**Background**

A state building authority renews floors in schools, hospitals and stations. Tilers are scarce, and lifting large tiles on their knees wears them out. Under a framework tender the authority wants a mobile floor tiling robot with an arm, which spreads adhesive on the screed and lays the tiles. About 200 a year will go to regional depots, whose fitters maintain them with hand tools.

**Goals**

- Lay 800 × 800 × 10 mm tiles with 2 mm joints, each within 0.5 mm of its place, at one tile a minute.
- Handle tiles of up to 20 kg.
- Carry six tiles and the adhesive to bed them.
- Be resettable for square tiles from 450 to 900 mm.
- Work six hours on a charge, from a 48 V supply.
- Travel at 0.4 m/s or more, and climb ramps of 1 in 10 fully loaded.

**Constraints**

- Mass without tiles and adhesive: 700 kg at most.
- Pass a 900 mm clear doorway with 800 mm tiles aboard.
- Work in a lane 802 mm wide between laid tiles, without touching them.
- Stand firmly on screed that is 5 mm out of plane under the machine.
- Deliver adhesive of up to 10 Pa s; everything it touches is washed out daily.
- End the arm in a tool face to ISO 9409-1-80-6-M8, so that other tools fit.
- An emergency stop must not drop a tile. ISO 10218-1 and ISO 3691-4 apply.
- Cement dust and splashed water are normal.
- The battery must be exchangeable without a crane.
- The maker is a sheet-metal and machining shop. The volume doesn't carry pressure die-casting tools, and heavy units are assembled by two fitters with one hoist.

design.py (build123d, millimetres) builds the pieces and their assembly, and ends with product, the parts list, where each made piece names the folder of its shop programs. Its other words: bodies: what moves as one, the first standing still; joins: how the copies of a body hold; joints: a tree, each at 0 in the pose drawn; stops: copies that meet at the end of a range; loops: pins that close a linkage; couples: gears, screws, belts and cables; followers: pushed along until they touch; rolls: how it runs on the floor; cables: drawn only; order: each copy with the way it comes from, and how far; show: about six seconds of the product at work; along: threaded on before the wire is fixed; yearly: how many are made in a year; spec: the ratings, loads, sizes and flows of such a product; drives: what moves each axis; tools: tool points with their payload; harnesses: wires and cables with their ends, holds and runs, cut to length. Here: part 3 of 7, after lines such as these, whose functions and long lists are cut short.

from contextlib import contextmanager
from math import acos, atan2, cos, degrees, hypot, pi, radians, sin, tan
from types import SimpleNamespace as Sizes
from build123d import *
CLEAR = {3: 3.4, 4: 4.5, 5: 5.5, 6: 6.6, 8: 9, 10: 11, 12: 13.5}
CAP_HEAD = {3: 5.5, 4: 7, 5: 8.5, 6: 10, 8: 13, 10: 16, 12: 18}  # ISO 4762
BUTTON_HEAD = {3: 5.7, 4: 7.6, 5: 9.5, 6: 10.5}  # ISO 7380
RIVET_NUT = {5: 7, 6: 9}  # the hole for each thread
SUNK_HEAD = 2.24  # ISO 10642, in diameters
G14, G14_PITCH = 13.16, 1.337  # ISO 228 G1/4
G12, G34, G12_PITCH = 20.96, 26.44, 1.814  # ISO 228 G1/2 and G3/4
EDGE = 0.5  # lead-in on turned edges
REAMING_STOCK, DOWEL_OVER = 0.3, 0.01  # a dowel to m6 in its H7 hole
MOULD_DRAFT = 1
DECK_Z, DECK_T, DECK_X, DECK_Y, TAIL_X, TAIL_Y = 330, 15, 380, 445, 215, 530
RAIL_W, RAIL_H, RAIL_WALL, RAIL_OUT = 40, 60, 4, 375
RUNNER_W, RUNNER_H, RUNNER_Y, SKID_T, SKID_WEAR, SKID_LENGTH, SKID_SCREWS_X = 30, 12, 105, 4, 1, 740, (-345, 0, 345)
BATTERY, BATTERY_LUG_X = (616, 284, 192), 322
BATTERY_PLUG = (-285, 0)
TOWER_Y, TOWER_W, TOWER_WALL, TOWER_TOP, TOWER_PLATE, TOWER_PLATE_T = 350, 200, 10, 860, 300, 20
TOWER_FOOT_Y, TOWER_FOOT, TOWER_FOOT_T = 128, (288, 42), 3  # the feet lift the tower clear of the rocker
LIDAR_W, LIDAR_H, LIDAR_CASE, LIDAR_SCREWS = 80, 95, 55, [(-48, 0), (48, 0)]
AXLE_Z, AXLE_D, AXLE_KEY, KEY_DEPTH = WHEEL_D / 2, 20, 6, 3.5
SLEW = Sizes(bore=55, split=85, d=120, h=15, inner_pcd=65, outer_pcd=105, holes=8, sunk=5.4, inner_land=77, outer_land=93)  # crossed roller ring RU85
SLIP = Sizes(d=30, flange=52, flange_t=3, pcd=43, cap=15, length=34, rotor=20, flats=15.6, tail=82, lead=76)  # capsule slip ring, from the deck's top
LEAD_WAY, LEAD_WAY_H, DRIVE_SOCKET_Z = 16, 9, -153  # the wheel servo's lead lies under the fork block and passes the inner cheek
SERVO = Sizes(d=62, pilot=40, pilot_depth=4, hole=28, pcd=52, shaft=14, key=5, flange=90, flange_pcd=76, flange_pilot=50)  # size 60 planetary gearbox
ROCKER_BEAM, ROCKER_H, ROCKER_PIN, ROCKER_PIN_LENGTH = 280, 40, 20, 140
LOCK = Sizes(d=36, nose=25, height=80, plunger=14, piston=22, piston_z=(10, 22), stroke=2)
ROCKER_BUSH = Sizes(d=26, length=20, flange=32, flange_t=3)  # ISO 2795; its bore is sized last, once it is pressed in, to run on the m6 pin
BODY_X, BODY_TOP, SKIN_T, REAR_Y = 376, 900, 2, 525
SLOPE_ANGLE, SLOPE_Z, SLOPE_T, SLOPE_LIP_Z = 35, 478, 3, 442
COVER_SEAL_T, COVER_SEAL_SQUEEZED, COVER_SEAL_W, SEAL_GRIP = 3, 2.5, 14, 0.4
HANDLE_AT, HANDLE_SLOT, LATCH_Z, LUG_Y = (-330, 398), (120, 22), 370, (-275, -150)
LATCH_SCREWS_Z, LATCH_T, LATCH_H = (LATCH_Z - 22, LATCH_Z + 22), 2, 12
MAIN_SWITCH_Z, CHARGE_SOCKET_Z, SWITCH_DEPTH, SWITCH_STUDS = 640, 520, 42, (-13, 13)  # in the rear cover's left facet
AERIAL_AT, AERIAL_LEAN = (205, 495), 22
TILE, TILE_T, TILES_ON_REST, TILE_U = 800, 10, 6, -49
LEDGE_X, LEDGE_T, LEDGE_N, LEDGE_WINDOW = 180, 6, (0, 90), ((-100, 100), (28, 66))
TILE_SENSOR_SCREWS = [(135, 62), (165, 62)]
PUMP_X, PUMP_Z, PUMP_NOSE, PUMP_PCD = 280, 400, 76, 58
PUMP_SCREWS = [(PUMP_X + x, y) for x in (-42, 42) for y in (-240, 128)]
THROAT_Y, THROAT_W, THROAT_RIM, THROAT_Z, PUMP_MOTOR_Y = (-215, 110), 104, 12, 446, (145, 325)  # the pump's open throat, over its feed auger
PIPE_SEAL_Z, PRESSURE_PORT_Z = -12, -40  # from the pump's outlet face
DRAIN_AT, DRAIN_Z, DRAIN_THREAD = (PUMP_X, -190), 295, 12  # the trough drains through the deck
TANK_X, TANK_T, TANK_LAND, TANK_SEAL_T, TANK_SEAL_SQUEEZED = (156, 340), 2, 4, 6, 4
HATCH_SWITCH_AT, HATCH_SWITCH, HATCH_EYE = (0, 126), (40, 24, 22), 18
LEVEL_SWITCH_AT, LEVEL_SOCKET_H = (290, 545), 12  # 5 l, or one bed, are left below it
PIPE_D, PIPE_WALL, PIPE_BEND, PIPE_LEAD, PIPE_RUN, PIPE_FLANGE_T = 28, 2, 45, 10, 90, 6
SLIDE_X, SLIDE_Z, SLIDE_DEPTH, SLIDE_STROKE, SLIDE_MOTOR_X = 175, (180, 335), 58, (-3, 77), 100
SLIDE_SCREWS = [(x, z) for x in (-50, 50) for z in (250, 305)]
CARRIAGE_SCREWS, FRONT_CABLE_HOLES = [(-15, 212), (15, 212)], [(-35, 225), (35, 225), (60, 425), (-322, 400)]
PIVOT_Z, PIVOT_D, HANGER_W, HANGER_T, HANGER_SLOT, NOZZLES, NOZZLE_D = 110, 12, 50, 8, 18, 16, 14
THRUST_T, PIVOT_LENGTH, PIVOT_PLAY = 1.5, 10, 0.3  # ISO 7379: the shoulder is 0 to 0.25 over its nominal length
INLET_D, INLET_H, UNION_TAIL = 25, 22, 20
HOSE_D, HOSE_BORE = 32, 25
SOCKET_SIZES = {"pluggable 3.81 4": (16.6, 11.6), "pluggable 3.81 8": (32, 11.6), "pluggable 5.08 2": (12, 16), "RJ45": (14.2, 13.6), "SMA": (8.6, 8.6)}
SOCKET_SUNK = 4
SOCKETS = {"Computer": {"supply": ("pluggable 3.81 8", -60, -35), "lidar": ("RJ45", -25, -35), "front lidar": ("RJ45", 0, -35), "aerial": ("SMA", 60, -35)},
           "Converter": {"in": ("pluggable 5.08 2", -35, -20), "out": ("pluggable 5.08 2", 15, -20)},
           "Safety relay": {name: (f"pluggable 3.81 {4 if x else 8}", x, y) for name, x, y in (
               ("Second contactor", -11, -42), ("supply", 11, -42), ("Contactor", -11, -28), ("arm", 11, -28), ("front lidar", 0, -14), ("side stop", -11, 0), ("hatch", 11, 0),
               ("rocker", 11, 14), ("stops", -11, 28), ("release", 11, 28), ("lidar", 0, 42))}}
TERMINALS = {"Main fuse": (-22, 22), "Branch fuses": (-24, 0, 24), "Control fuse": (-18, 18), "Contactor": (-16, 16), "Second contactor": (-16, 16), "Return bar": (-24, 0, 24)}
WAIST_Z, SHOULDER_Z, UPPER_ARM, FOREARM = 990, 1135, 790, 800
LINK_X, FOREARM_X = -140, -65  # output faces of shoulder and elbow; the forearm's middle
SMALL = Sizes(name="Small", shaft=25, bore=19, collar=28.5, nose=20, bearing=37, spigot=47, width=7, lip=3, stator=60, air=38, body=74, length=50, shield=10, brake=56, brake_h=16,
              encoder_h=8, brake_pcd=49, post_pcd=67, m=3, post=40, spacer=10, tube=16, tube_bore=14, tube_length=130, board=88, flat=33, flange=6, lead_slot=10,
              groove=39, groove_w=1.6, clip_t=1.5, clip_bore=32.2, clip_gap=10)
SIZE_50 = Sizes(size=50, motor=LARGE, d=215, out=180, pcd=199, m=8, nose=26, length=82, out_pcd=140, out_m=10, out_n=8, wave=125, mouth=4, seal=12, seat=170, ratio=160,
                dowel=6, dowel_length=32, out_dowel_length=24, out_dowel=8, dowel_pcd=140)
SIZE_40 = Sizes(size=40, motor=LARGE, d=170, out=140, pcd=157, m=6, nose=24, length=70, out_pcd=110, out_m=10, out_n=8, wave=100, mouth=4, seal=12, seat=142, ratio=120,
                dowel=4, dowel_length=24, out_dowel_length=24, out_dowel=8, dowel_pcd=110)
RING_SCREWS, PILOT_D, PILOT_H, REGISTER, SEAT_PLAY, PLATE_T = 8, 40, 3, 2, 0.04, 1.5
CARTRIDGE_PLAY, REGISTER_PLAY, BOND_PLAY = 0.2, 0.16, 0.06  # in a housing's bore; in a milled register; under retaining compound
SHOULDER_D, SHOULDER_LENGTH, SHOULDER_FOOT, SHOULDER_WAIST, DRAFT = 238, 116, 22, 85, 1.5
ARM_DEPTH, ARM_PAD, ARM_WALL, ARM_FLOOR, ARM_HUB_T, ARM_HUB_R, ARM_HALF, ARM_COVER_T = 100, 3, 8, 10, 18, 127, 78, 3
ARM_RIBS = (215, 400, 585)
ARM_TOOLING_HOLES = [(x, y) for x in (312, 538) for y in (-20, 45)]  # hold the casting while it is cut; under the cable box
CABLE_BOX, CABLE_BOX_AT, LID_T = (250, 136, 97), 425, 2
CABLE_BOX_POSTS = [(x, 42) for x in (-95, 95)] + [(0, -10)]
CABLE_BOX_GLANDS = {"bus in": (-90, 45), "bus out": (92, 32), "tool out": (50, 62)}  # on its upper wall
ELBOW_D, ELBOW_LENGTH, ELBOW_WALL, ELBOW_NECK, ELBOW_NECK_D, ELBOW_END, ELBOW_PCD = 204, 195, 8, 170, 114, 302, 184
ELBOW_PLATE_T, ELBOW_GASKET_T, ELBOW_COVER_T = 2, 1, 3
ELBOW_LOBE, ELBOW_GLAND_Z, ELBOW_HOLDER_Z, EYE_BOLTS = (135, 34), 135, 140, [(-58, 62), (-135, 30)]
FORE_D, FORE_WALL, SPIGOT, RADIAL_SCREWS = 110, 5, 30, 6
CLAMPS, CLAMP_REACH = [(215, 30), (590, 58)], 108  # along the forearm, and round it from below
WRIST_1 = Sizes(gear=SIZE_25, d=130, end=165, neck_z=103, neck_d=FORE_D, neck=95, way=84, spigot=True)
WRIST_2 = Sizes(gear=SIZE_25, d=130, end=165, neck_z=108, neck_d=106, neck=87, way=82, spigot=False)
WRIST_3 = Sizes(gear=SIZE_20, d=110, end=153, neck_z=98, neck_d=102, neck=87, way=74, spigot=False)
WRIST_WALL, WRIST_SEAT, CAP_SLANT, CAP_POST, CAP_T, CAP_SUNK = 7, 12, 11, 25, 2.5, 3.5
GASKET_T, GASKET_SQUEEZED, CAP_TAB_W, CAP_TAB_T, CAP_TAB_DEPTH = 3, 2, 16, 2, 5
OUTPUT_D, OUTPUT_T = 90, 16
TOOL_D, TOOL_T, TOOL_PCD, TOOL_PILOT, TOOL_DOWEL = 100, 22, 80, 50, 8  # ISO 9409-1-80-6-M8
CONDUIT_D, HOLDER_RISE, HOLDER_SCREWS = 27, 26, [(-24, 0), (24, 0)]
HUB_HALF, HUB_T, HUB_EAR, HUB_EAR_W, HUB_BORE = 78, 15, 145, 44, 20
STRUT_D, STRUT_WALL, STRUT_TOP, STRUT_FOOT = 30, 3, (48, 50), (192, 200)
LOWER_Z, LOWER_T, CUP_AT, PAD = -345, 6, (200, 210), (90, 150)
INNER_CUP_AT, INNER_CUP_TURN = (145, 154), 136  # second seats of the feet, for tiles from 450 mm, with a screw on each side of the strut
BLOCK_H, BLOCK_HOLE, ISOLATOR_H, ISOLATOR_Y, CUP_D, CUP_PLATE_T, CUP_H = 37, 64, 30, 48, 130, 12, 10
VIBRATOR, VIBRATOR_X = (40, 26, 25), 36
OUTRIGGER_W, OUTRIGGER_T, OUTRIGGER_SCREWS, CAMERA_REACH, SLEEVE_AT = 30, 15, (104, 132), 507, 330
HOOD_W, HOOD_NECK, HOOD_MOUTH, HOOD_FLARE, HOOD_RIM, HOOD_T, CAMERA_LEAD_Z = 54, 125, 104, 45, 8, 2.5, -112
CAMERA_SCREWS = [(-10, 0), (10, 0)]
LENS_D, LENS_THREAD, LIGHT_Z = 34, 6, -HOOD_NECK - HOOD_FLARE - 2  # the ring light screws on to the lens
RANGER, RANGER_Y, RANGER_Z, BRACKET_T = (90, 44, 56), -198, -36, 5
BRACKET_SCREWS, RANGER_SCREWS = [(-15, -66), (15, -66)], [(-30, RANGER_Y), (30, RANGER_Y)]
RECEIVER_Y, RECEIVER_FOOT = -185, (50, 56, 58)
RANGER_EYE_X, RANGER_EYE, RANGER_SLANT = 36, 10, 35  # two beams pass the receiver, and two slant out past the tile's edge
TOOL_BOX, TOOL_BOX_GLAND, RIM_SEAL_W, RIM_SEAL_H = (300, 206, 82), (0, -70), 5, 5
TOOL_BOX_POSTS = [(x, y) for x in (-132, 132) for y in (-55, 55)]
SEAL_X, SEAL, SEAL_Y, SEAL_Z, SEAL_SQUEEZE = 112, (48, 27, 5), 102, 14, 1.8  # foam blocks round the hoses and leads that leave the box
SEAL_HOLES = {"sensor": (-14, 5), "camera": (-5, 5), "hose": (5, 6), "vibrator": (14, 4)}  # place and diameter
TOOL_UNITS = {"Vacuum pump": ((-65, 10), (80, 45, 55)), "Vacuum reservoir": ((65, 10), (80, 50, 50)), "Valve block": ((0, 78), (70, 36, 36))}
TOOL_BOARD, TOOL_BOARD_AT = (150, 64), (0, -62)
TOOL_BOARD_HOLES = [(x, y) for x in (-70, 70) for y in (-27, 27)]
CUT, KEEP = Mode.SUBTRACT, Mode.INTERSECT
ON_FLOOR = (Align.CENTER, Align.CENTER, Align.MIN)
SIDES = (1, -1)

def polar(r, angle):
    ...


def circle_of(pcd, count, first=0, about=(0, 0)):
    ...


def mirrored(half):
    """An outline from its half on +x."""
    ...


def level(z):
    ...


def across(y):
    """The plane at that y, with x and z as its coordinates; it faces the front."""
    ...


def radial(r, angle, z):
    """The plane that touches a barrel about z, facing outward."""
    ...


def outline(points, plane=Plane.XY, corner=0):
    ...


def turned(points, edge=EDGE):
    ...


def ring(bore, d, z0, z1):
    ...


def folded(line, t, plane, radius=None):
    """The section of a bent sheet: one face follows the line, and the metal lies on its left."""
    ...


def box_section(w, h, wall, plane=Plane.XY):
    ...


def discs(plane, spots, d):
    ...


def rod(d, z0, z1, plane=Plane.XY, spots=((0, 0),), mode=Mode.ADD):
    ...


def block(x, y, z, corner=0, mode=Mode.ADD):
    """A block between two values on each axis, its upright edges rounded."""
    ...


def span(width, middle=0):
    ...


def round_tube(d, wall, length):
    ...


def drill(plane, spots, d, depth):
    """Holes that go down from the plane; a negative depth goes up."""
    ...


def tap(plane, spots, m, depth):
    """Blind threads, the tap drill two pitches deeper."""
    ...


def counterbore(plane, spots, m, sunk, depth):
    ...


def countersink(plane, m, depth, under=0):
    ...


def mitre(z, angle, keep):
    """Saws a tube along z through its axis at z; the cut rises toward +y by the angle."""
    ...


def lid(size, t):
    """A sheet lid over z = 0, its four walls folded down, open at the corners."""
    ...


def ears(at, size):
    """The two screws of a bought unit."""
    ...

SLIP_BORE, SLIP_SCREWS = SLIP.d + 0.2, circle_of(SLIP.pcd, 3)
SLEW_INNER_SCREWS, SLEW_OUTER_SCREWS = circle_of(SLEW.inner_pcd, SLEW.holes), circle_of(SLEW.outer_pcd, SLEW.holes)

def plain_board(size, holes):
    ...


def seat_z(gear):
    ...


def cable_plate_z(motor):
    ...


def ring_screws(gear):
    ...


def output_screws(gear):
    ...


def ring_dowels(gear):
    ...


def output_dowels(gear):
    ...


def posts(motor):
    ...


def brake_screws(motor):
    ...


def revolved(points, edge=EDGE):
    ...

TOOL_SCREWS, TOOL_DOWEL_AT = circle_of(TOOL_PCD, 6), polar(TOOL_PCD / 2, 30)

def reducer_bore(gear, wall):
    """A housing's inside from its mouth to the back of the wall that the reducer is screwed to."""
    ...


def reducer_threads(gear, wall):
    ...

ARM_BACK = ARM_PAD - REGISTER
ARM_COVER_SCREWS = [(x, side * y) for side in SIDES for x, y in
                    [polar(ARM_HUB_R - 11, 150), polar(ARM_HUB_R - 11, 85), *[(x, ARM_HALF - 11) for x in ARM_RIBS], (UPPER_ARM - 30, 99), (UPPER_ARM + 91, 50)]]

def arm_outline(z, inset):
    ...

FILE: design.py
def upper_arm_casting(stock=0, hub_stock=0):
    """The pattern adds stock on the rim and on the hubs' faces."""
    slope, floor = tan(radians(DRAFT)), ARM_BACK + ARM_FLOOR
    lean, flare = (ARM_DEPTH - ARM_BACK) * slope, stock * slope
    with BuildPart() as arm:
        loft([arm_outline(ARM_BACK, lean), arm_outline(ARM_DEPTH + stock, -flare)], ruled=True)
        loft([arm_outline(floor, ARM_WALL + lean), arm_outline(ARM_DEPTH + stock, ARM_WALL - flare)], ruled=True, mode=CUT)
        for x, gear in ((0, SIZE_50), (UPPER_ARM, SIZE_40)):
            extrude(discs(level(ARM_BACK), [(x, 0)], gear.d + 18), -ARM_PAD - hub_stock, taper=10)
            extrude(discs(level(floor), [(x, 0)], gear.out_pcd + 34), ARM_HUB_T - floor, taper=20)
        for x in ARM_RIBS:
            extrude(outline([(x - 5, floor), (x + 5, floor), (x + 3, ARM_DEPTH - 15), (x - 3, ARM_DEPTH - 15)], Plane.XZ), ARM_HALF - ARM_WALL / 2, both=True)
        for spot in ARM_COVER_SCREWS:
            extrude(outline(circle_of(20, 8, 22.5, spot), level(floor)), ARM_DEPTH + stock - floor, taper=DRAFT)
        extrude(discs(level(floor), [(CABLE_BOX_AT + x, -y) for x, y in CABLE_BOX_POSTS], 18), 4, taper=20)
    return arm.part


def make_upper_arm():
    with BuildPart() as arm:
        add(upper_arm_casting())
        for x, gear in ((0, SIZE_50), (UPPER_ARM, SIZE_40)):
            drill(Plane.XY, [(x, 0)], gear.out + REGISTER_PLAY, REGISTER)
            drill(level(ARM_HUB_T), [(x, 0)], gear.out_pcd + 20, 2)
            drill(Plane((x, 0, ARM_HUB_T)), output_screws(gear), CLEAR[10], ARM_HUB_T)
            drill(Plane((x, 0, ARM_HUB_T)), output_dowels(gear), gear.out_dowel, ARM_HUB_T)
        drill(level(ARM_BACK), ARM_TOOLING_HOLES, CLEAR[6], -ARM_FLOOR)
        tap(level(ARM_DEPTH), ARM_COVER_SCREWS, 5, 12)
        drill(level(ARM_BACK), [(CABLE_BOX_AT + x, -y) for x, y in CABLE_BOX_POSTS], 5, -ARM_FLOOR - 4)
    return arm.part


def make_upper_arm_cover():
    with BuildPart() as cover:
        extrude(arm_outline(0, 0), ARM_COVER_T)
        drill(level(ARM_COVER_T), ARM_COVER_SCREWS, CLEAR[5], ARM_COVER_T)
    return cover.part


CABLE_BOX_INLET_Z = 60


def make_cable_box():
    length, width, height = CABLE_BOX
    with BuildPart() as box:
        lid(CABLE_BOX, LID_T)
        drill(level(height), CABLE_BOX_POSTS, CLEAR[5], LID_T)
        drill(across(-width / 2), list(CABLE_BOX_GLANDS.values()), 25.5, LID_T)
        drill(Plane.YZ.offset(-length / 2), [(-25, CABLE_BOX_INLET_Z)], 25.5, -LID_T)
    return box.part


def neck_plane(z):
    """A housing's neck leaves its barrel along +x at that height."""
    return Plane((0, 0, z), x_dir=(0, 0, 1), z_dir=(1, 0, 0))


def neck_screws(z, d, reach):
    return [Plane(neck_plane(z).location * radial(d / 2, 360 * k / RADIAL_SCREWS, reach).location) for k in range(RADIAL_SCREWS)]


def tee(d, z0, z1, neck_d, neck_z, neck, blend):
    """A barrel along z with a neck that blends into it."""
    with BuildPart() as body:
        with Locations((0, 0, z0 - 20)):
            Cylinder(d / 2, z1 - z0 + 40, rotation=(0, 0, 180), align=ON_FLOOR)
        rod(neck_d, 0, neck, neck_plane(neck_z))
        fillet([e for e in body.edges() if e.geom_type not in (GeomType.LINE, GeomType.CIRCLE)], blend)
        split(bisect_by=level(z0), keep=Keep.TOP)
        split(bisect_by=level(z1), keep=Keep.BOTTOM)
    return body.part


ELBOW_SCREWS = circle_of(ELBOW_PCD, 4, 30)
FORE_BORE = FORE_D - 2 * FORE_WALL + 1  # the tube's ends are bored true
SPIGOT_D = FORE_BORE - REGISTER_PLAY
ELBOW_NECK_Z, ELBOW_SEAT, ELBOW_RIM, ELBOW_WAY = FOREARM_X - LINK_X, 16, 16, 84
ELBOW_ROOM = [(ELBOW_D - 2 * ELBOW_WALL, seat_z(SIZE_40) + ELBOW_SEAT), (ELBOW_D - 2 * ELBOW_WALL, ELBOW_LENGTH - ELBOW_RIM - 10), (ELBOW_PCD - 12, ELBOW_LENGTH - ELBOW_RIM)]


def elbow_passage(reach):
    """The hollow of the elbow's neck: it stops outside the reducer's bore and opens into the motor's room."""
    with BuildPart() as passage:
        rod(ELBOW_WAY, 60, reach, neck_plane(ELBOW_NECK_Z))
        rod(ELBOW_D - 12, 0, ELBOW_ROOM[0][1], mode=CUT)
    return passage.part


def make_elbow_housing():
    gear, r = SIZE_40, ELBOW_D / 2
    with BuildPart() as housing:
        add(tee(ELBOW_D, gear.mouth, ELBOW_LENGTH, ELBOW_NECK_D, ELBOW_NECK_Z, ELBOW_NECK, 12))
        rod(SPIGOT_D, ELBOW_NECK, ELBOW_NECK + SPIGOT, neck_plane(ELBOW_NECK_Z))
        chamfer(housing.edges().sort_by(Axis.X)[-1], 1)
        revolve(turned([(0, gear.mouth), *reducer_bore(gear, ELBOW_SEAT), *ELBOW_ROOM, (ELBOW_ROOM[-1][0], ELBOW_LENGTH), (0, ELBOW_LENGTH)], 0), mode=CUT)
        add(elbow_passage(ELBOW_NECK + SPIGOT), mode=CUT)
        reducer_threads(gear, ELBOW_SEAT)
        tap(level(ELBOW_LENGTH), ELBOW_SCREWS, 5, 12)
        for plane in neck_screws(ELBOW_NECK_Z, SPIGOT_D, ELBOW_NECK + SPIGOT / 2):
            drill(plane, [(0, 0)], 5, 10)
        for angle, z in EYE_BOLTS:
            drill(radial(r, angle, z), [(0, 0)], 8, r - gear.d / 2 + 1)
        drill(radial(r, 180, ELBOW_GLAND_Z), [(0, 0)], 25, 12)  # M25 x 1.5
        drill(radial(r, 90, ELBOW_HOLDER_Z), HOLDER_SCREWS, 5, 12)
    return housing.part


def elbow_cover_outline(z, inset):
    """Round, with a lobe toward the underside for the bus cable's loop."""
    r, (reach, lobe) = ELBOW_D / 2 - inset, ELBOW_LOBE
    flare = degrees(acos((ELBOW_D / 2 - lobe) / reach))
    with BuildSketch(level(z)) as sketch:
        Circle(r)
        with Locations((0, reach)):
            Circle(lobe - inset)
        x, y = polar(lobe - inset, 90 - flare)
        Polygon(*mirrored([polar(r, 90 - flare), (x, reach + y)]), align=None)
    return sketch.sketch


def elbow_sheet(t):
    with BuildPart() as sheet:
        extrude(elbow_cover_outline(0, 0), t)
        drill(level(t), [(0, 0)], ELBOW_ROOM[-1][0], t)
        drill(level(t), ELBOW_SCREWS, CLEAR[5], t)
    return sheet.part


def make_elbow_cover_plate():
    return elbow_sheet(ELBOW_PLATE_T)


def make_elbow_gasket():
    return elbow_sheet(ELBOW_GASKET_T)


def elbow_cover_form(inset):
    """The cover's outside, or its hollow; four flutes run down to the screws."""
    height, sole = ELBOW_END - ELBOW_LENGTH - ELBOW_PLATE_T - ELBOW_GASKET_T - inset, ELBOW_COVER_T - inset
    with BuildPart() as form:
        extrude(elbow_cover_outline(0, inset), height, taper=MOULD_DRAFT)
        fillet(form.edges().group_by(Axis.Z)[-1], 4.5 - inset)
        with BuildSketch(level(sole)):
            for x, y in ELBOW_SCREWS:
                SlotCenterPoint((1.2 * x, 1.2 * y), (x, y), 11 + 2 * inset)
        extrude(amount=height - sole, taper=-MOULD_DRAFT, mode=CUT)
    return form.part


def make_elbow_cover():
    with BuildPart() as cover:
        add(elbow_cover_form(0))
        add(elbow_cover_form(ELBOW_COVER_T), mode=CUT)
        drill(level(ELBOW_COVER_T), ELBOW_SCREWS, CLEAR[5], ELBOW_COVER_T)
    return cover.part


FORE_TUBE = FOREARM - ELBOW_NECK - WRIST_1.neck
FORE_SOCKET = SPIGOT + 2


def make_forearm_tube():
    with BuildPart() as tube:
        add(round_tube(FORE_D, FORE_WALL, FORE_TUBE))
        drill(Plane.XY, [(0, 0)], FORE_BORE, -FORE_SOCKET)
        drill(level(FORE_TUBE), [(0, 0)], FORE_BORE, FORE_SOCKET)
        for z in (SPIGOT / 2, FORE_TUBE - SPIGOT / 2):
            for k in range(RADIAL_SCREWS):
                countersink(radial(FORE_D / 2, 360 * k / RADIAL_SCREWS, z), 5, FORE_WALL + 1)
    return tube.part


def cap_seam(w):
    """The slanted face between a wrist housing and its cap, highest over the neck."""
    return Plane(Pos(0, 0, w.end - w.d / 2 * tan(radians(CAP_SLANT))) * Rot(0, -CAP_SLANT, 0))


def cap_top(w):
    return w.gear.length + cable_plate_z(SMALL) + PLATE_T + CAP_POST + CAP_T + CAP_SUNK


def wrist_housing(w):
    gear, neck, room = w.gear, neck_plane(w.neck_z), w.d - 2 * WRIST_WALL
    with BuildPart() as housing:
        add(tee(w.d, gear.mouth, w.end + 2, w.neck_d, w.neck_z, w.neck, 6))
        split(bisect_by=cap_seam(w), keep=Keep.BOTTOM)
        if w.spigot:
            rod(SPIGOT_D, w.neck, w.neck + SPIGOT, neck)
            chamfer(housing.edges().sort_by(Axis.X)[-1], 1)
        revolve(turned([(0, gear.mouth), *reducer_bore(gear, WRIST_SEAT), (room, seat_z(gear) + WRIST_SEAT), (room, w.end + 2), (0, w.end + 2)], 0), mode=CUT)
        rod(w.way, 0, w.neck + SPIGOT, neck, mode=CUT)
        reducer_threads(gear, WRIST_SEAT)
        if w.spigot:
            for plane in neck_screws(w.neck_z, SPIGOT_D, w.neck + SPIGOT / 2):
                drill(plane, [(0, 0)], 5, 10)
        else:
            socket = [(0, w.neck), (OUTPUT_D + 1, w.neck), (OUTPUT_D, w.neck - EDGE), (OUTPUT_D, w.neck - OUTPUT_T), (0, w.neck - OUTPUT_T)]
            revolve(neck * turned(socket, 0), Axis(neck.origin, neck.z_dir), mode=CUT)
            for plane in neck_screws(w.neck_z, w.neck_d, w.neck - OUTPUT_T / 2):
                countersink(plane, 5, 10)
    return housing.part


def make_pitch_housing():
    return wrist_housing(WRIST_1)


def make_turn_housing():
    return wrist_housing(WRIST_2)


def make_flange_housing():
    return wrist_housing(WRIST_3)


def cap_gasket(w):
    stretch = w.d / cos(radians(CAP_SLANT)) - w.d
    with BuildPart() as gasket:
        with BuildSketch():
            SlotCenterToCenter(stretch, w.d - 0.6)
            SlotCenterToCenter(stretch, w.d - 2 * WRIST_WALL, mode=CUT)
        extrude(amount=GASKET_T)
    return gasket.part


def make_wrist_cap_gasket():
    return cap_gasket(WRIST_1)


def make_flange_cap_gasket():
    return cap_gasket(WRIST_3)


def cap_walls(dome, reach, width, foot):
    """Three like walls that rise from the foot plane into a cap's roof."""
    low, high = dome.bounding_box().min.Z - CAP_TAB_DEPTH, dome.bounding_box().max.Z - CAP_T / 2
    with BuildPart() as walls:
        for angle in (60, 180, 300):
            extrude(outline(mirrored([(width / 2, r) for r in reach]), level(low).rotated((0, 0, angle - 90))), high - low, taper=-0.6)
        add(dome + extrude(dome.faces().sort_by(Axis.Z)[0], CAP_TAB_DEPTH, mode=Mode.PRIVATE), mode=KEEP)
        split(bisect_by=foot, keep=Keep.TOP)
    return walls.part

def wrist_cap(w):
    """Three ribbed tabs reach into the housing, and take a knock off the board's posts."""
    top, low, tab = cap_top(w), w.end - w.d * tan(radians(CAP_SLANT)), w.d / 2 - WRIST_WALL - 1.4
    with BuildPart() as cap:
        extrude(discs(level(low), [(0, 0)], w.d), top - low, taper=MOULD_DRAFT)
        fillet(cap.edges().sort_by(Axis.Z)[-1], 13)
        dome = cap.part
        offset(amount=-CAP_T, openings=cap.faces().sort_by(Axis.Z)[0])
        add(cap_walls(dome, (tab - 1, w.d / 2 - 1.5), 1.2, Plane.XY.offset(low)))
        split(bisect_by=cap_seam(w).offset(GASKET_SQUEEZED), keep=Keep.TOP)
        add(cap_walls(dome, (tab - CAP_TAB_T, tab), CAP_TAB_W, cap_seam(w).offset(-CAP_TAB_DEPTH)))
        extrude(discs(level(top - CAP_SUNK - CAP_T), posts(SMALL), 9.6), CAP_SUNK, taper=-3)
        extrude(discs(level(top - CAP_SUNK), posts(SMALL), 6.4), CAP_SUNK, taper=-3, mode=CUT)
        drill(level(top - CAP_SUNK), posts(SMALL), CLEAR[3], CAP_T)
    return cap.part


def make_wrist_cap():
    return wrist_cap(WRIST_1)


def make_flange_cap():
    return wrist_cap(WRIST_3)


# ================================================================ gripper
OUTRIGGERS = (-45, -135)
STRUT_WAY = Vector(STRUT_TOP[0] - STRUT_FOOT[0], STRUT_TOP[1] - STRUT_FOOT[1], -HUB_T - LOWER_Z)
STRUT_LEAN = degrees(acos(STRUT_WAY.Z / STRUT_WAY.length))
CENTRING_RING = [(0, -HUB_T), (HUB_BORE + 0.05, -HUB_T), (HUB_BORE + 0.05, 0), (TOOL_PILOT - SEAT_PLAY, 0), (TOOL_PILOT - SEAT_PLAY, 5.9), (0, 5.9)]


def make_gripper_hub():
    with BuildPart() as hub:
        with BuildSketch():
            RectangleRounded(2 * HUB_HALF, 2 * HUB_HALF, 26)
            for angle in OUTRIGGERS:
                with Locations(polar(HUB_EAR / 2, angle)):
                    RectangleRounded(HUB_EAR, HUB_EAR_W, 5, rotation=angle)
        extrude(amount=-HUB_T)
        drill(Plane.XY, [(0, 0)], HUB_BORE, HUB_T)
        drill(Plane.XY, TOOL_SCREWS, CLEAR[8], HUB_T)
        drill(Plane.XY, [TOOL_DOWEL_AT], TOOL_DOWEL, HUB_T)
        drill(Plane.XY, [polar(r, angle) for r in OUTRIGGER_SCREWS for angle in OUTRIGGERS], 6, HUB_T)
        drill(Plane.XY, BRACKET_SCREWS, 5, HUB_T)
    return hub.part


def make_centring_plug():
    return revolved(CENTRING_RING)


def make_strut():
    with BuildPart() as strut:
        with Locations((0, 0, -STRUT_D)):
            add(round_tube(STRUT_D, STRUT_WALL, STRUT_WAY.length + 2 * STRUT_D))
        mitre(0, STRUT_LEAN, Keep.TOP)
        mitre(STRUT_WAY.length, STRUT_LEAN, Keep.BOTTOM)
    return strut.part


CORNERS = [(sx, sy) for sy in (-1, 1) for sx in SIDES]
CUPS = [(sx * CUP_AT[0], sy * CUP_AT[1]) for sx, sy in CORNERS]
ISOLATORS = [(0, side * ISOLATOR_Y) for side in SIDES]
INNER_SEATS = [(sx * x, sy * y) for sx, sy in CORNERS for x, y in circle_of(2 * ISOLATOR_Y, 2, INNER_CUP_TURN, INNER_CUP_AT)]
RECEIVER_SCREWS = [(0, RECEIVER_Y + y) for y, _ in ears((0, 0), RECEIVER_FOOT)]


def make_lower_frame():
    with BuildPart() as frame:
        with BuildSketch():
            RectangleRounded(TOOL_BOX[0] + 6, TOOL_BOX[1] + 6, 6)
            with Locations(*CUPS):
                RectangleRounded(*PAD, 12)
            for side in SIDES:
                Rectangle(2 * hypot(CUP_AT[0], CUP_AT[1] - 35), 60, rotation=side * degrees(atan2(CUP_AT[1] - 35, CUP_AT[0])))
            for one, other in zip(INNER_SEATS[::2], INNER_SEATS[1::2]):
                SlotCenterPoint((Vector(one) + Vector(other)) / 2, other, 26)
            with Locations((0, RECEIVER_Y + 30)):
                RectangleRounded(RECEIVER_FOOT[1], 140, 8)
        extrude(amount=-LOWER_T)
        drill(Plane.XY, [(x, y + dy) for x, y in CUPS for _, dy in ISOLATORS] + [(sx * STRUT_FOOT[0], sy * STRUT_FOOT[1]) for sx, sy in CORNERS], CLEAR[6], LOWER_T)
        drill(Plane.XY, INNER_SEATS, CLEAR[6], LOWER_T)
        drill(Plane.XY, TOOL_BOX_POSTS, 5, LOWER_T)
        drill(Plane.XY, [spot for unit in TOOL_UNITS.values() for spot in ears(*unit)] + RECEIVER_SCREWS, 4, LOWER_T)
        drill(Plane((*TOOL_BOARD_AT, 0)), TOOL_BOARD_HOLES, 3, LOWER_T)
    return frame.part


def make_foot_block():
    with BuildPart() as foot:
        block(span(PAD[0]), span(PAD[1]), (-BLOCK_H, 0), 12)
        drill(Plane.XY, ISOLATORS, CLEAR[6], BLOCK_H)
        drill(Plane.XY, [(0, 0)], BLOCK_HOLE, BLOCK_H)
    return foot.part


CUP_PLATE = ring(0, CUP_D, -CUP_PLATE_T, 0)
VIBRATOR_SCREWS = [(VIBRATOR_X, y) for y, _ in ears((0, 0), VIBRATOR)]


def make_cup_plate():
    with BuildPart() as plate:
        revolve(turned(CUP_PLATE))
        drill(Plane.XY, [(0, 0)], G14, CUP_PLATE_T)
        drill(Plane.XY, ISOLATORS, 6, CUP_PLATE_T)
        drill(Plane.XY, VIBRATOR_SCREWS, 4, CUP_PLATE_T)
    return plate.part


OUTRIGGER_ENDS = (OUTRIGGER_SCREWS[0] - 15, CAMERA_REACH + 35)


def make_outrigger():
    with BuildPart() as bar:
        block(OUTRIGGER_ENDS, span(OUTRIGGER_W), (0, OUTRIGGER_T))
        drill(level(OUTRIGGER_T), [(r, 0) for r in OUTRIGGER_SCREWS], CLEAR[6], OUTRIGGER_T)
        drill(level(OUTRIGGER_T), [(CAMERA_REACH + x, 0) for x, _ in CAMERA_SCREWS], CLEAR[4], OUTRIGGER_T)
        drill(level(OUTRIGGER_T), [(SLEEVE_AT, 0)], 4, OUTRIGGER_T)
    return bar.part


SENSOR_CABLE_D, SLEEVE_EYE_Z = 5, -7


def make_cable_sleeve():
    with BuildPart() as sleeve:
        block(span(50), span(OUTRIGGER_W + 7), (-3.5, OUTRIGGER_T + 3))
        rod(SENSOR_CABLE_D + 6, -8, 8, Plane.YZ, [(0, SLEEVE_EYE_Z)])
        block(span(50), span(OUTRIGGER_W + 0.6), (-0.5, OUTRIGGER_T), mode=CUT)
        rod(SENSOR_CABLE_D + 0.2, -8, 8, Plane.YZ, [(0, SLEEVE_EYE_Z)], CUT)
        drill(level(OUTRIGGER_T), [(0, 0)], CLEAR[4], -3)
    return sleeve.part


def square(width, z):
    return outline(mirrored([(width / 2, -width / 2), (width / 2, width / 2)]), level(z), 2)


HOOD_H, CAMERA_LEAD_HOLE = HOOD_NECK + HOOD_FLARE + HOOD_RIM, 14


def make_camera_hood():
    widening = 2 * tan(radians(MOULD_DRAFT))
    stations = [(HOOD_W, 0), (HOOD_W + HOOD_NECK * widening, -HOOD_NECK), (HOOD_MOUTH - HOOD_RIM * widening, HOOD_RIM - HOOD_H), (HOOD_MOUTH, -HOOD_H)]
    with BuildPart() as hood:
        loft([square(w, z) for w, z in stations], ruled=True)
        loft([square(w - 2 * HOOD_T, min(z, -HOOD_T)) for w, z in stations], ruled=True, mode=CUT)
        drill(Plane.XY, [polar(x, -45) for x, _ in CAMERA_SCREWS], CLEAR[4], HOOD_T)
        drill(across(HOOD_W), [(0, CAMERA_LEAD_Z)], CAMERA_LEAD_HOLE, -HOOD_W)
    return hood.part


def make_sensor_bracket():
    root, tip = BRACKET_SCREWS[0][1] + 10, RANGER_Y - 35
    with BuildPart() as bracket:
        extrude(folded([(tip, RANGER_Z), (-150, RANGER_Z), (-100, 0), (root, 0)], BRACKET_T, Plane.YZ), 28, both=True)
        block(span(RANGER[0] + 30), (tip, RANGER_Y + 30), (RANGER_Z, RANGER_Z + BRACKET_T), 5)
        drill(level(BRACKET_T), BRACKET_SCREWS, CLEAR[5], BRACKET_T)
        drill(level(RANGER_Z), RANGER_SCREWS, CLEAR[4], -BRACKET_T)
    return bracket.part


def make_gripper_box():
    """Roof and long walls; it comes down over the cable seals."""
    length, width, height = TOOL_BOX
    with BuildPart() as box:
        extrude(folded([(width / 2, 0), (width / 2, height), (-width / 2, height), (-width / 2, 0)], LID_T, Plane.YZ), length / 2, both=True)
        drill(level(height), TOOL_BOX_POSTS, CLEAR[5], LID_T)
        drill(level(height), [TOOL_BOX_GLAND], 25.5, LID_T)
        for x in span(2 * SEAL_X):
            block(span(SEAL[0] - 2 * SEAL_SQUEEZE, x), span(width), (0, SEAL[1] - SEAL_SQUEEZE), mode=CUT)
    return box.part


def make_gripper_box_end():
    _, width, height = TOOL_BOX
    with BuildPart() as end:
        block(span(width - 2 * LID_T), (0, height - LID_T), (0, LID_T), LID_T)
    return end.part


def make_gripper_box_seal():
    """Lies inside the box's rim, and runs on behind the cable seals, under their cables."""
    length, width, _ = TOOL_BOX
    with BuildPart() as seal:
        block(*(span(size - 2 * (LID_T - SEAL_GRIP)) for size in (length, width)), (0, RIM_SEAL_H))
        block(*(span(size - 2 * (LID_T - SEAL_GRIP + RIM_SEAL_W)) for size in (length, width)), (0, RIM_SEAL_H), mode=CUT)
        for x in span(2 * SEAL_X):
            for side in SIDES:
                block(span(SEAL[0], x), (side * (SEAL_Y - SEAL[2] / 2), side * width / 2), (0, RIM_SEAL_H), mode=CUT)
    return seal.part


def cable_seal(*names):
    with BuildPart() as seal:
        block(span(SEAL[0]), (0, SEAL[1]), span(SEAL[2]))
        for x, d in (SEAL_HOLES[name] for name in names):
            drill(level(SEAL[2] / 2), [(x, SEAL_Z)], d, SEAL[2])
    return seal.part


def make_front_cable_seal():
    return cable_seal(*SEAL_HOLES)


def make_rear_cable_seal():
    return cable_seal("hose", "vibrator")


def make_tool_board():
    return plain_board(TOOL_BOARD, TOOL_BOARD_HOLES)


# ================================================================ bought parts
def make_screw(standard, m, length):
    if standard == "ISO4762":
        head, top = [(m, 0), (CAP_HEAD[m], 0), (CAP_HEAD[m], 0.9 * m), (CAP_HEAD[m] - 0.2 * m, m)], m
    elif standard == "ISO7380":
        head, top = [(m, 0), (BUTTON_HEAD[m], 0), (BUTTON_HEAD[m], 0.08 * m), (0.8 * BUTTON_HEAD[m], 0.33 * m), (0.85 * m, 0.55 * m)], 0.55 * m
    else:
        head, top = [(m, (1 - SUNK_HEAD) * m / 2), (SUNK_HEAD * m, 0)], 0
    with BuildPart() as screw:
        revolve(turned([(0, -length), (m, -length), *head, (0, top)], 0))
        with BuildSketch(level(top)):
            RegularPolygon(0.38 * m, 6)
        extrude(amount=-0.4 * m, mode=CUT)
    return screw.part


def hexagon(flats, z0, z1):
    extrude(outline(circle_of(flats / cos(pi / 6), 6, 30), level(z0)), z1 - z0)


def stud_length(m):
    return 2 * m if m < 5 else 7


def make_standoff(m, length):
    with BuildPart() as post:
        hexagon(CAP_HEAD[m], 0, length)
        rod(m, -stud_length(m), 0)
        drill(level(length), [(0, 0)], m, 3 * m)
    return post.part


def make_nut(m, flats, height, over_insert=0):
    with BuildPart() as nut:
        hexagon(flats, 0, height)
        if over_insert:
            rod(flats - 0.8, height, over_insert)
        rod(m, 0, over_insert or height, mode=CUT)
    return nut.part


def make_rivet_nut(m, wall):
    d, fold, end = RIVET_NUT[m], -wall - 1.5, rivet_nut_end(m, wall)
    return revolved([(m + 0.6, 0), (d, 0), (d, -wall), (d + 2, -wall), (d + 2, fold), (d, fold), (d, end), (m, end), (m, fold), (m + 0.6, fold)], 0)


def rivet_nut_end(m, wall):
    return -wall - m - 3.5


def make_o_ring(bore, cord):
    with BuildPart() as seal:
        Torus((bore + cord) / 2, cord / 2)
    return seal.part


def make_dowel(d, length):
    return revolved(ring(0, d + DOWEL_OVER, 0, length), d / 10)


def make_slewing_outer_ring():
    with BuildPart() as outer:
        revolve(turned(ring(SLEW.split + 0.1, SLEW.d, 0, SLEW.h), 0))
        counterbore(level(SLEW.h), SLEW_OUTER_SCREWS, 5, SLEW.sunk, SLEW.h)
    return outer.part


def make_rocker_bush():
    bush, bore = ROCKER_BUSH, ROCKER_PIN + 0.05
    seat, end = bush.d + 0.04, bush.flange_t - bush.length
    return revolved([(bore, end), (seat, end), (seat, 0), (bush.flange, 0), (bush.flange, bush.flange_t), (bore, bush.flange_t)])


def make_main_switch():
    """Goes through the panel from behind; its key is the flat on the end."""
    with BuildPart() as switch:
        revolve(turned([(0, -SWITCH_DEPTH), (50, -SWITCH_DEPTH), (50, -SKIN_T), (22, -SKIN_T), (22, 10), (0, 10)], 0))
        block(span(21), span(6), (10, 28), 2)
        rod(6, -SWITCH_DEPTH - 12, -SWITCH_DEPTH, spots=[(x, 0) for x in SWITCH_STUDS])
    return switch.part


def make_ring(bore, d, height, z=0, holes=(), hole=0):
    with BuildPart() as piece:
        revolve(turned(ring(bore, d, z, z + height), 0))
        if holes:
            drill(level(z + height), holes, hole, height)
    return piece.part


def make_bearing_ring(bore, d, width, outer):
    land, seat, play = bore + 0.32 * (d - bore) + 0.1 * outer, d if outer else bore, 0.05 * outer
    low, high, groove = width / 3 - play, 2 * width / 3 + play, land + (d - bore) / 8
    return revolved([(seat, 0), (land, 0), (land, low), (groove, low), (groove, high), (land, high), (land, width), (seat, width)], 0.3)


def make_circlip(m):
    with BuildPart() as clip:
        revolve(turned(ring(m.clip_bore, m.groove, 0, m.clip_t), 0))
        block((0, m.groove), span(m.clip_gap), (0, m.clip_t), mode=CUT)
    return clip.part


def make_key(length):
    with BuildPart() as key:
        with BuildSketch():
            SlotOverall(length, AXLE_KEY)
        extrude(amount=AXLE_KEY)
    return key.part


def make_reducer_case(g):
    inside, hub, rim = g.out + 0.1, g.motor.spigot, g.d - CARTRIDGE_PLAY
    with BuildPart() as case:
        revolve(turned([(inside, g.nose), (rim, g.nose), (rim, g.length), (hub, g.length), (hub, g.length - 4), (inside, g.length - 4)]))
        drill(level(g.length), ring_screws(g), CLEAR[g.m], g.length)
        drill(level(g.length), ring_dowels(g), g.dowel, 2.4 * g.dowel)
    return case.part


def make_reducer_output(g):
    back, cup, bore = g.length - 4.1, g.length - g.motor.nose - 2, g.motor.tube
    with BuildPart() as output:
        revolve(turned([(PILOT_D, 0), (g.out, 0), (g.out, back), (g.wave + 1, back), (g.wave + 1, cup), (bore, cup), (bore, PILOT_H), (PILOT_D, PILOT_H)]))
        drill(Plane.XY, output_screws(g), g.out_m, -2.4 * g.out_m)
        drill(Plane.XY, output_dowels(g), g.out_dowel, -g.out_dowel_length / 2)
    return output.part


def make_wave_generator(g):
    bore, hub, front = g.motor.shaft - 0.02, g.motor.shaft + 6, g.length - g.motor.nose
    return revolved([(bore, front), (g.wave, front), (g.wave, g.length - 5), (hub, g.length - 5), (hub, g.length), (bore, g.length)])


def make_lip_seal(g):
    """A channel, open toward the grease, with its lip on the output."""
    return revolved([(g.out + 2, 0), (g.d + 0.4, 0), (g.d + 0.4, g.seal - 0.5), (g.d - 4, g.seal - 0.5), (g.d - 4, 2), (g.out + 5, 2), (g.out + 4, g.seal - 2), (g.out - 0.8, g.seal - 2)], 0)


def make_stator(m):
    return revolved(ring(m.air, m.stator - BOND_PLAY, 2 * m.lip + m.width, m.length - 2 * m.lip), 1)


def make_rotor(m):
    bore, front = m.shaft + BOND_PLAY, m.lip + m.width
    a, b = front + m.lip + 2, m.length - 2 * m.lip - 2
    return revolved([(bore, front), (m.collar, front), (m.collar, a), (m.air - 1, a), (m.air - 1, b), (m.collar, b), (m.collar, m.length), (bore, m.length)], 0)


def make_ring_case(m, height):
    """The fixed part of a brake or encoder, with a room for its disc."""
    hub, room = m.shaft + 7, m.brake_pcd - 2 * m.m
    with BuildPart() as case:
        revolve(turned([(hub, 0), (m.brake, 0), (m.brake, height), (hub, height), (hub, 6), (room, 6), (room, 2), (hub, 2)]))
        drill(level(height), brake_screws(m), CLEAR[m.m], height)
    return case.part


def make_ring_disc(m, bore, height):
    hub, disc = m.shaft + 6, m.brake_pcd - 2 * m.m - 1
    return revolved([(bore, 1), (hub, 1), (hub, 2.2), (disc, 2.2), (disc, 5.8), (hub, 5.8), (hub, height - 1), (bore, height - 1)], 0)


def servo_body(gearbox, length):
    """Gearbox, motor and driver behind the face at z = 0."""
    rod(SERVO.d, -gearbox, 0)
    block(span(60), span(60), (-length, -gearbox), 7)


def make_drive_servo():
    with BuildPart() as servo:
        servo_body(35, 178)
        rod(SERVO.pilot - SEAT_PLAY, 0, 3)
        drill(level(3), [(0, 0)], 20.1, 23)
        drill(Plane.XY, circle_of(SERVO.pcd, 4, 45), 5, 12)
        drill(across(-30), [(0, DRIVE_SOCKET_Z)], 18.4, 2)  # M12 power socket
    return servo.part


def make_steering_servo():
    with BuildPart() as servo:
        servo_body(60, 165)
        rod(SERVO.flange, -8, 0)
        rod(SERVO.flange_pilot - SEAT_PLAY, 0, 5)
        drill(level(5), [(0, 0)], 20.1, 25)
        drill(Plane.XY, circle_of(SERVO.flange_pcd, 4), CLEAR[5], 8)
    return servo.part


def make_servo_shaft(shoulder, end):
    with BuildPart() as shaft:
        revolve(turned([(0, -20), (20, -20), (20, shoulder), (SERVO.shaft, shoulder), (SERVO.shaft, end), (0, end)]))
        block((4, SERVO.shaft / 2 + 2), span(SERVO.key), (shoulder + 2, end - 2))
        drill(level(end), [(0, 0)], 5, 14)
    return shaft.part


def make_slip_ring():
    bore, top = SLIP.rotor + 0.1, SLIP.flange_t
    with BuildPart() as stator:
        revolve(turned([(bore, -SLIP.length), (SLIP.d, -SLIP.length), (SLIP.d, 0), (SLIP.flange, 0), (SLIP.flange, top), (SLIP.d, top), (SLIP.d, SLIP.cap), (0, SLIP.cap),
                        (0, 0.1), (bore + 4, 0.1), (bore + 4, -20.1), (bore, -20.1)], 0))
        drill(level(top), SLIP_SCREWS, CLEAR[3], top)
    return stator.part


def make_slip_ring_rotor():
    with BuildPart() as rotor:
        revolve(turned([(0, -SLIP.tail), (SLIP.rotor, -SLIP.tail), (SLIP.rotor, -20), (SLIP.rotor + 4, -20), (SLIP.rotor + 4, 0), (0, 0)]))
        for side in SIDES:
            block(span(SLIP.rotor), (side * SLIP.flats / 2, side * SLIP.rotor), (-SLIP.tail, -SLIP.length - 10), mode=CUT)
    return rotor.part


def make_rocker_lock():
    bore, room, (low, high) = LOCK.plunger + 0.06, LOCK.piston + 0.06, LOCK.piston_z
    with BuildPart() as ram:
        revolve(turned([(bore, -16), (LOCK.nose, -16), (LOCK.nose, 0), (LOCK.d, 0), (LOCK.d, LOCK.height), (0, LOCK.height),
                        (0, high + LOCK.stroke), (room, high + LOCK.stroke), (room, low - LOCK.stroke), (bore, low - LOCK.stroke)]))
        hexagon(24, LOCK.height, LOCK.height + 10)
    return ram.part


def make_lock_plunger():
    tip, (low, high) = -TOWER_PLATE_T - TOWER_FOOT_T, LOCK.piston_z
    return revolved([(0, tip), (LOCK.plunger, tip), (LOCK.plunger, low), (LOCK.piston, low), (LOCK.piston, high), (0, high)], 1)


def make_hoist_ring():
    with BuildPart() as hoist:
        with BuildLine(level(13)) as link:
            FilletPolyline((-17, 8), (17, 8), (17, -105), (-17, -105), radius=16, close=True)
        with BuildSketch(Plane(link.wire() @ 0, z_dir=link.wire() % 0)):
            Circle(5)
        sweep()
        revolve(turned([(0, -20), (12, -20), (12, 0), (32, 0), (32, 19), (0, 19)]))
        hexagon(19, 19, 21)
    return hoist.part


def make_eye_bolt():
    with BuildPart() as eye:
        revolve(turned([(0, -13), (8, -13), (8, 0), (20, 0), (16, 6), (0, 6)], 0))
        with Locations(Plane.XZ * Pos(0, 18.5)):
            Torus(14, 4)
    return eye.part


def make_rail_plug():
    with BuildPart() as plug:
        block(span(RAIL_W), span(RAIL_H - 1), (0, 4), 6)
        extrude(box_section(RAIL_W - 2 * RAIL_WALL + 0.06, RAIL_H - 2 * RAIL_WALL + 0.06, 2), -14)
    return plug.part


def make_battery():
    length, width, height = BATTERY
    with BuildPart() as pack:
        block(span(length), span(width), (0, height), 8)
        block(span(2 * BATTERY_LUG_X + 20), span(width - 20), (0, 4), 5)
        drill(level(4), [(sx * BATTERY_LUG_X, sy * RUNNER_Y) for sx, sy in CORNERS], CLEAR[8], 4)
        block(span(26, BATTERY_PLUG[0]), span(55), (height - SOCKET_SUNK, height), mode=CUT)  # SB175 socket
        for side in SIDES:
            with Locations((side * length / 2, 0, height / 2)):
                add(extrude(box_section(84, 130, 10), 16, mode=Mode.PRIVATE))
    return pack.part


def make_unit(size, name=None, fins=0):
    """A bought case with two screw ears; its sockets and M6 terminals are in its top."""
    length, width, height = size
    with BuildPart() as unit:
        block(span(length), span(width), (0, height), 4)
        block(span(length + 22), span(14), (0, 3), 3)
        drill(level(3), ears((0, 0), size), CLEAR[4], 3)
        for kind, x, y in SOCKETS.get(name, {}).values():
            block(span(SOCKET_SIZES[kind][0], x), span(SOCKET_SIZES[kind][1], y), (height - SOCKET_SUNK, height), mode=CUT)
        for x in TERMINALS.get(name, ()):
            rod(6, height, height + 12, spots=[(x, 0)])
        for k in range(fins):
            block(span(length), span(4, width / 2 - 8 - 8 * k), (height - 8, height), mode=CUT)
    return unit.part


def make_lidar():
    with BuildPart() as lidar:
        block(span(LIDAR_W + 32), span(LIDAR_W), (-6, 0), 6)
        block(span(LIDAR_W), span(LIDAR_W), (-LIDAR_CASE, -6), 6)
        revolve(turned([(0, -LIDAR_CASE), (LIDAR_W - 16, -LIDAR_CASE), (LIDAR_W - 6, -LIDAR_H), (0, -LIDAR_H)], 0))
        drill(Plane.XY, LIDAR_SCREWS, CLEAR[5], 6)
    return lidar.part


def make_panel_part(head, depth, neck=22):
    """A round part with a threaded neck that goes through a panel."""
    return revolved([(0, -depth), (neck, -depth), (neck, 0), *head], 0)


def make_aerial():
    with BuildPart() as aerial:
        add(make_panel_part([(30, 0), (26, 10), (0, 10)], 12))
        with Locations(Pos(0, 0, 5) * Rot(-AERIAL_LEAN, 0, 0)):
            add(revolved([(0, 0), (19, 0), (24, 140), (18, 146), (0, 146)], 0))
    return aerial.part


def make_panel_handle():
    length, width = HANDLE_SLOT
    with BuildPart() as handle:
        for size, z0, z1, mode in (((length + 26, width + 8), 0, 2, Mode.ADD), ((length - 1, width - 1), -14, 0, Mode.ADD), ((length - 5, width - 5), -12, 2, CUT)):
            with BuildSketch(level(z0)):
                SlotOverall(*size)
            extrude(amount=z1 - z0, mode=mode)
        drill(level(2), [(side * (length / 2 + 7), 0) for side in SIDES], CLEAR[3], 2)
    return handle.part


def make_panel_latch():
    pitch = LATCH_SCREWS_Z[1] - LATCH_SCREWS_Z[0]
    with BuildPart() as latch:
        block(span(36), span(pitch + 16), (0, LATCH_T), 6)
        block(span(28), span(28), (LATCH_T, LATCH_H), 6)
        drill(level(LATCH_T), [(0, y) for y in span(pitch)], CLEAR[5], LATCH_T)
        drill(level(LATCH_H), [(0, 0)], CLEAR[6], LATCH_H)
    return latch.part


def make_latch_wing():
    with BuildPart() as wing:
        revolve(turned([(0, -26), (6, -26), (6, 0), (22, 0), (22, 2), (0, 2)], 0))
        block(span(36), span(5), (2, 10), 2)
    return wing.part


def make_tile_sensor():
    with BuildPart() as sensor:
        block((125, 175), span(16, 62), (0, 3), 3)
        block((142, 158), (58, 76), (3, 12))
        rod(22, 120, 245, Plane.YZ, [(80, 13)])
        drill(Plane((LEDGE_X + 45, 80, 13), z_dir=(0, *polar(1, -130))).offset(11), [(0, 0)], 14, 4)  # the window looks past the ledge's end at the tiles' edges
        drill(level(3), TILE_SENSOR_SCREWS, CLEAR[4], 3)
    return sensor.part


def make_tile():
    with BuildPart() as tile:
        Box(TILE, TILE, TILE_T, align=ON_FLOOR)
        chamfer(tile.edges().group_by(Axis.Z)[-1], 0.8)
    return tile.part


PRESSURE_PORT = radial(32, 180, PRESSURE_PORT_Z)


def along_pump(y):
    return -DECK_Y - y


def make_pump():
    """Along z from its outlet face, y up: outlet casing, stator, open throat and gear motor."""
    (front, rear), (gearbox, end) = ([along_pump(y) for y in ends] for ends in (THROAT_Y, PUMP_MOTOR_Y))
    floor, rim, trough = DECK_Z - PUMP_Z, THROAT_Z - PUMP_Z, THROAT_W - 2 * THROAT_RIM
    with BuildPart() as pump:
        revolve(turned([(0, 0), (PUMP_NOSE, 0), (PUMP_NOSE, -16), (52, -16), (52, rear), (66, rear), (66, gearbox), (0, gearbox)]))
        rod(THROAT_W - 14, rear, front)
        block(span(THROAT_W), (0, rim), (rear, front))
        block(span(80), span(80), (end, gearbox), 9)
        rod(24, -16, 0, PRESSURE_PORT)
        rod(G34, trough / 2, PUMP_Z - DRAIN_Z, Plane.XZ, [(0, along_pump(DRAIN_AT[1]))])
        rod(20, 0, PUMP_Z - DRAIN_Z, Plane.XZ, [(0, along_pump(DRAIN_AT[1]))], CUT)
        for y in {y for _, y in PUMP_SCREWS}:
            block(span(102), (floor, floor + 8), span(26, along_pump(y)))
            block(span(40), (floor, 0), span(26, along_pump(y)))
        drill(across(floor), [(x - PUMP_X, along_pump(y)) for x, y in PUMP_SCREWS], CLEAR[8], 8)
        rod(trough, rear + THROAT_RIM, front - THROAT_RIM, mode=CUT)
        block(span(trough), (0, rim), (rear + THROAT_RIM, front - THROAT_RIM), mode=CUT)
        rod(PIPE_D + 4.8, *span(4, PIPE_SEAL_Z), mode=CUT)
        revolve(turned([(0, 0), (PIPE_D + 0.3, 0), (PIPE_D + 0.3, -30), (36, -30), (36, front - 20), (20.1, front - 20), (20.1, gearbox), (0, gearbox)], 0), mode=CUT)
        drill(Plane.XY, circle_of(PUMP_PCD, 4, 45), 6, 14)
        drill(PRESSURE_PORT, [(0, 0)], G14, 20)
    return pump.part


def make_pump_rotor():
    """The rotor, and behind it the two-flight auger that feeds it."""
    front, rear = (along_pump(y + side * (THROAT_RIM + 3)) for y, side in zip(THROAT_Y, SIDES))
    with BuildPart() as rotor:
        with BuildSketch(level(rear), mode=Mode.PRIVATE) as flights:
            Circle(12)
            Rectangle(THROAT_W - 2 * THROAT_RIM - 8, 6)
        add(Solid.extrude_linear_with_rotation(flights.sketch.face(), (0, 0, rear), (0, 0, front - rear), 720))
        revolve(turned([(0, -50), (30, -50), (30, -220), (20, -230), (20, front), (0, front)], 0))
        rod(20, along_pump(PUMP_MOTOR_Y[0]), rear)
    return rotor.part


def make_pressure_switch():
    with BuildPart() as switch:
        rod(G14, -12, 0)
        hexagon(24, 0, 12)
        rod(22, 12, 42)
    return switch.part


def make_drain_cap():
    with BuildPart() as cap:
        hexagon(30, -4, DRAIN_THREAD)
        rod(G34, 0, DRAIN_THREAD, mode=CUT)
    return cap.part


def make_level_switch():
    with BuildPart() as switch:
        rod(G12, -LEVEL_SOCKET_H - TANK_T, 0)
        hexagon(27, 0, 10)
        rod(22, 10, 42)
    return switch.part


def make_hatch_switch():
    with BuildPart() as switch:
        add(make_unit(HATCH_SWITCH))
        rod(HATCH_EYE, -SLOPE_T, 0)
    return switch.part


def make_key_switch():
    with BuildPart() as switch:
        add(make_panel_part([(30, 0), (30, 12), (20, 16), (0, 16)], 40))
        block(span(2.5), span(9), (6, 16), mode=CUT)
    return switch.part


def make_weld_stud(collar, seat, length):
    return revolved([(0, 0), (collar, 0), (collar, seat), (6, seat), (6, length), (0, length)], 0)


SLIDE_RODS = [(-35, 32), (35, 32)]


def make_slide(inboard):
    """On the front plate: y up, z outward; two guide rods with the ball screw between them, and the servo folded down beside them under a belt case."""
    low, top = SLIDE_Z
    with BuildPart() as slide:
        block(span(116), (low, top), (0, 6))
        block(span(104), (low, low + 8), (6, 46))
        block((-inboard * 52, inboard * SLIDE_MOTOR_X), (top - 22, top), (6, 52))
        block((inboard * (SLIDE_MOTOR_X - 40), inboard * SLIDE_MOTOR_X), (low + 5, top - 22), (9, 49))
        rod(16, -top + 22, -low - 8, Plane.XZ, [*SLIDE_RODS, (0, 32)])
        drill(level(6), SLIDE_SCREWS, CLEAR[6], 6)
    return slide.part


def make_carriage():
    middle = CARRIAGE_SCREWS[0][1]
    with BuildPart() as carriage:
        block(span(104), span(42, middle), (14, 46))
        block(span(50), span(42, middle), (46, SLIDE_DEPTH))
        rod(16.1, -middle - 21, -middle + 21, Plane.XZ, [*SLIDE_RODS, (0, 32)], CUT)
        drill(level(SLIDE_DEPTH), CARRIAGE_SCREWS, 6, 14)
    return carriage.part


def make_shoulder_screw():
    with BuildPart() as screw:
        revolve(turned([(0, -26), (10, -26), (10, -PIVOT_LENGTH), (PIVOT_D, -PIVOT_LENGTH), (PIVOT_D, 0), (18, 0), (18, 9), (0, 9)], 0.3))
        extrude(outline(circle_of(7, 6), level(9)), -4, mode=CUT)
    return screw.part


def make_hose_coupling():
    with BuildPart() as coupling:
        revolve(turned([(PIPE_D, -20), (36, -20), (36, -6), (44, -6), (44, 20), (34, 20), (34, 30), (HOSE_BORE - 1, 30), (HOSE_BORE - 1, 0), (PIPE_D, 0)]))
        for side in SIDES:
            block((side * 20, side * 28), span(9), (-30, 14), 2)
    return coupling.part


def make_inlet_union():
    with BuildPart() as union:
        hexagon(38, -18, -3)
        hexagon(34, -1, 8)
        rod(HOSE_D, -3, UNION_TAIL)
        rod(INLET_D, -18, 0, mode=CUT)
        rod(INLET_D - 2 * PIPE_WALL, 0, UNION_TAIL, mode=CUT)
    return union.part


def make_isolator(d, height):
    with BuildPart() as mount:
        revolve(turned([(0, -10), (6, -10), (6, 0), (d, 0), (d, 3), (d - 5, height / 2), (d, height - 3), (d, height), (0, height)], 0))
        drill(level(height), [(0, 0)], 6, 11)
    return mount.part


def make_suction_cup():
    return revolved([(6, 6), (G14, 6), (G14, 0), (CUP_D - 10, 0), (CUP_D + 4, -CUP_H), (CUP_D - 12, -CUP_H), (CUP_D - 24, -5), (6, -5)], 0)


def make_hose_elbow():
    with BuildPart() as elbow:
        rod(G14, -6, 0)
        hexagon(17, 0, 5)
        rod(13, 5, 21)
        rod(12, -20, 0, Plane.YZ, [(0, 14)])
        rod(5, -6, 15, mode=CUT)
        rod(4, -20, 0, Plane.YZ, [(0, 14)], CUT)
    return elbow.part


def make_camera():
    with BuildPart() as camera:
        block(span(44), span(44), (-122, -HOOD_T), 4)
        rod(LENS_D, LIGHT_Z - LENS_THREAD, -122)
        drill(level(-HOOD_T), [polar(x, -45) for x, _ in CAMERA_SCREWS], 4, 13)
        drill(across(22), [(0, CAMERA_LEAD_Z)], 11.2, -SOCKET_SUNK)  # M8 socket
    return camera.part


def make_ring_light():
    with BuildPart() as light:
        extrude(square(HOOD_MOUTH - 2 * HOOD_T - 1, LIGHT_Z), -12)
        drill(level(LIGHT_Z), [(0, 0)], 28, 12)
        drill(level(LIGHT_Z), [(0, 0)], LENS_D, LENS_THREAD)
    return light.part

def make_range_sensor():
    bottom, (run, rise) = RANGER_Z - RANGER[2], polar(8, RANGER_SLANT)
    slant = Plane((0, RANGER_Y - RANGER[1] / 2 + run, bottom + rise), x_dir=(1, 0, 0), z_dir=(0, -rise, -run))
    with BuildPart() as sensor:
        block(span(RANGER[0]), span(RANGER[1], RANGER_Y), (bottom, RANGER_Z), 8)
        drill(level(RANGER_Z), RANGER_SCREWS, 4, 10)
        split(bisect_by=slant, keep=Keep.BOTTOM)
        drill(slant, [(x, 0) for x in span(2 * RANGER_EYE_X)], RANGER_EYE, 2)
        drill(level(bottom), [(x, RANGER_Y) for x in span(2 * RANGER_EYE_X)], RANGER_EYE, -2)
    return sensor.part


def make_receiver_head():
    with BuildPart() as head:
        block(span(50), span(46), (RECEIVER_FOOT[2], RECEIVER_FOOT[2] + 120), 8)
    return head.part


GLAND_H, GLAND_BEND = 32, 22


def make_conduit_gland():
    with BuildPart() as gland:
        revolve(turned([(19, -9), (25, -9), (25, 0), (33, 0), (33, GLAND_H), (CONDUIT_D, GLAND_H), (CONDUIT_D, 6), (19, 6)]))
    return gland.part


def make_conduit_elbow():
    outlet = Plane.YZ * Pos(0, GLAND_BEND)
    with BuildPart() as gland:
        rod(25, -9, 0)
        rod(32, 0, GLAND_BEND)
        with Locations((0, 0, GLAND_BEND)):
            Sphere(18)
        rod(33, 0, GLAND_H + 10, Plane(outlet))
        with Locations((0, 0, GLAND_BEND)):
            Sphere(14, mode=CUT)
        rod(19, -9, GLAND_BEND, mode=CUT)
        rod(CONDUIT_D, 0, GLAND_H + 10, Plane(outlet), mode=CUT)
    return gland.part


def make_conduit_holder():
    with BuildPart() as holder:
        block(span(60), span(16), (0, 4), 4)
        block(span(16), span(16), (4, HOLDER_RISE))
        rod(CONDUIT_D + 8, -8, 8, Plane.XZ, [(0, HOLDER_RISE)])
        rod(CONDUIT_D, -8, 8, Plane.XZ, [(0, HOLDER_RISE)], CUT)
        drill(level(4), HOLDER_SCREWS, CLEAR[5], 4)
    return holder.part


def make_band_clamp():
    with BuildPart() as band:
        revolve(turned(ring(FORE_D, FORE_D + 2, -6, 6), 0))
        block((FORE_D / 2, FORE_D / 2 + 8), span(24), (-6, 6))
    return band.part


def make_band_holder():
    with BuildPart() as holder:
        block((FORE_D / 2 + 8, CLAMP_REACH), span(12), (-8, 8))
        rod(CONDUIT_D + 10, -11, 11, spots=[(CLAMP_REACH, 0)])
        rod(CONDUIT_D, -11, 11, spots=[(CLAMP_REACH, 0)], mode=CUT)
    return holder.part


def make_grommet(hole, t):
    return revolved([(hole - 5, -t - 2), (hole + 4, -t - 2), (hole + 4, -t), (hole, -t), (hole, 0), (hole + 4, 0), (hole + 4, 2), (hole - 5, 2)])


def make_tie_mount():
    with BuildPart() as mount:
        rod(5, -8, 0)
        block(span(16), span(12), (0, 9), 2)
        block(span(16), span(6), (3, 6), mode=CUT)
    return mount.part
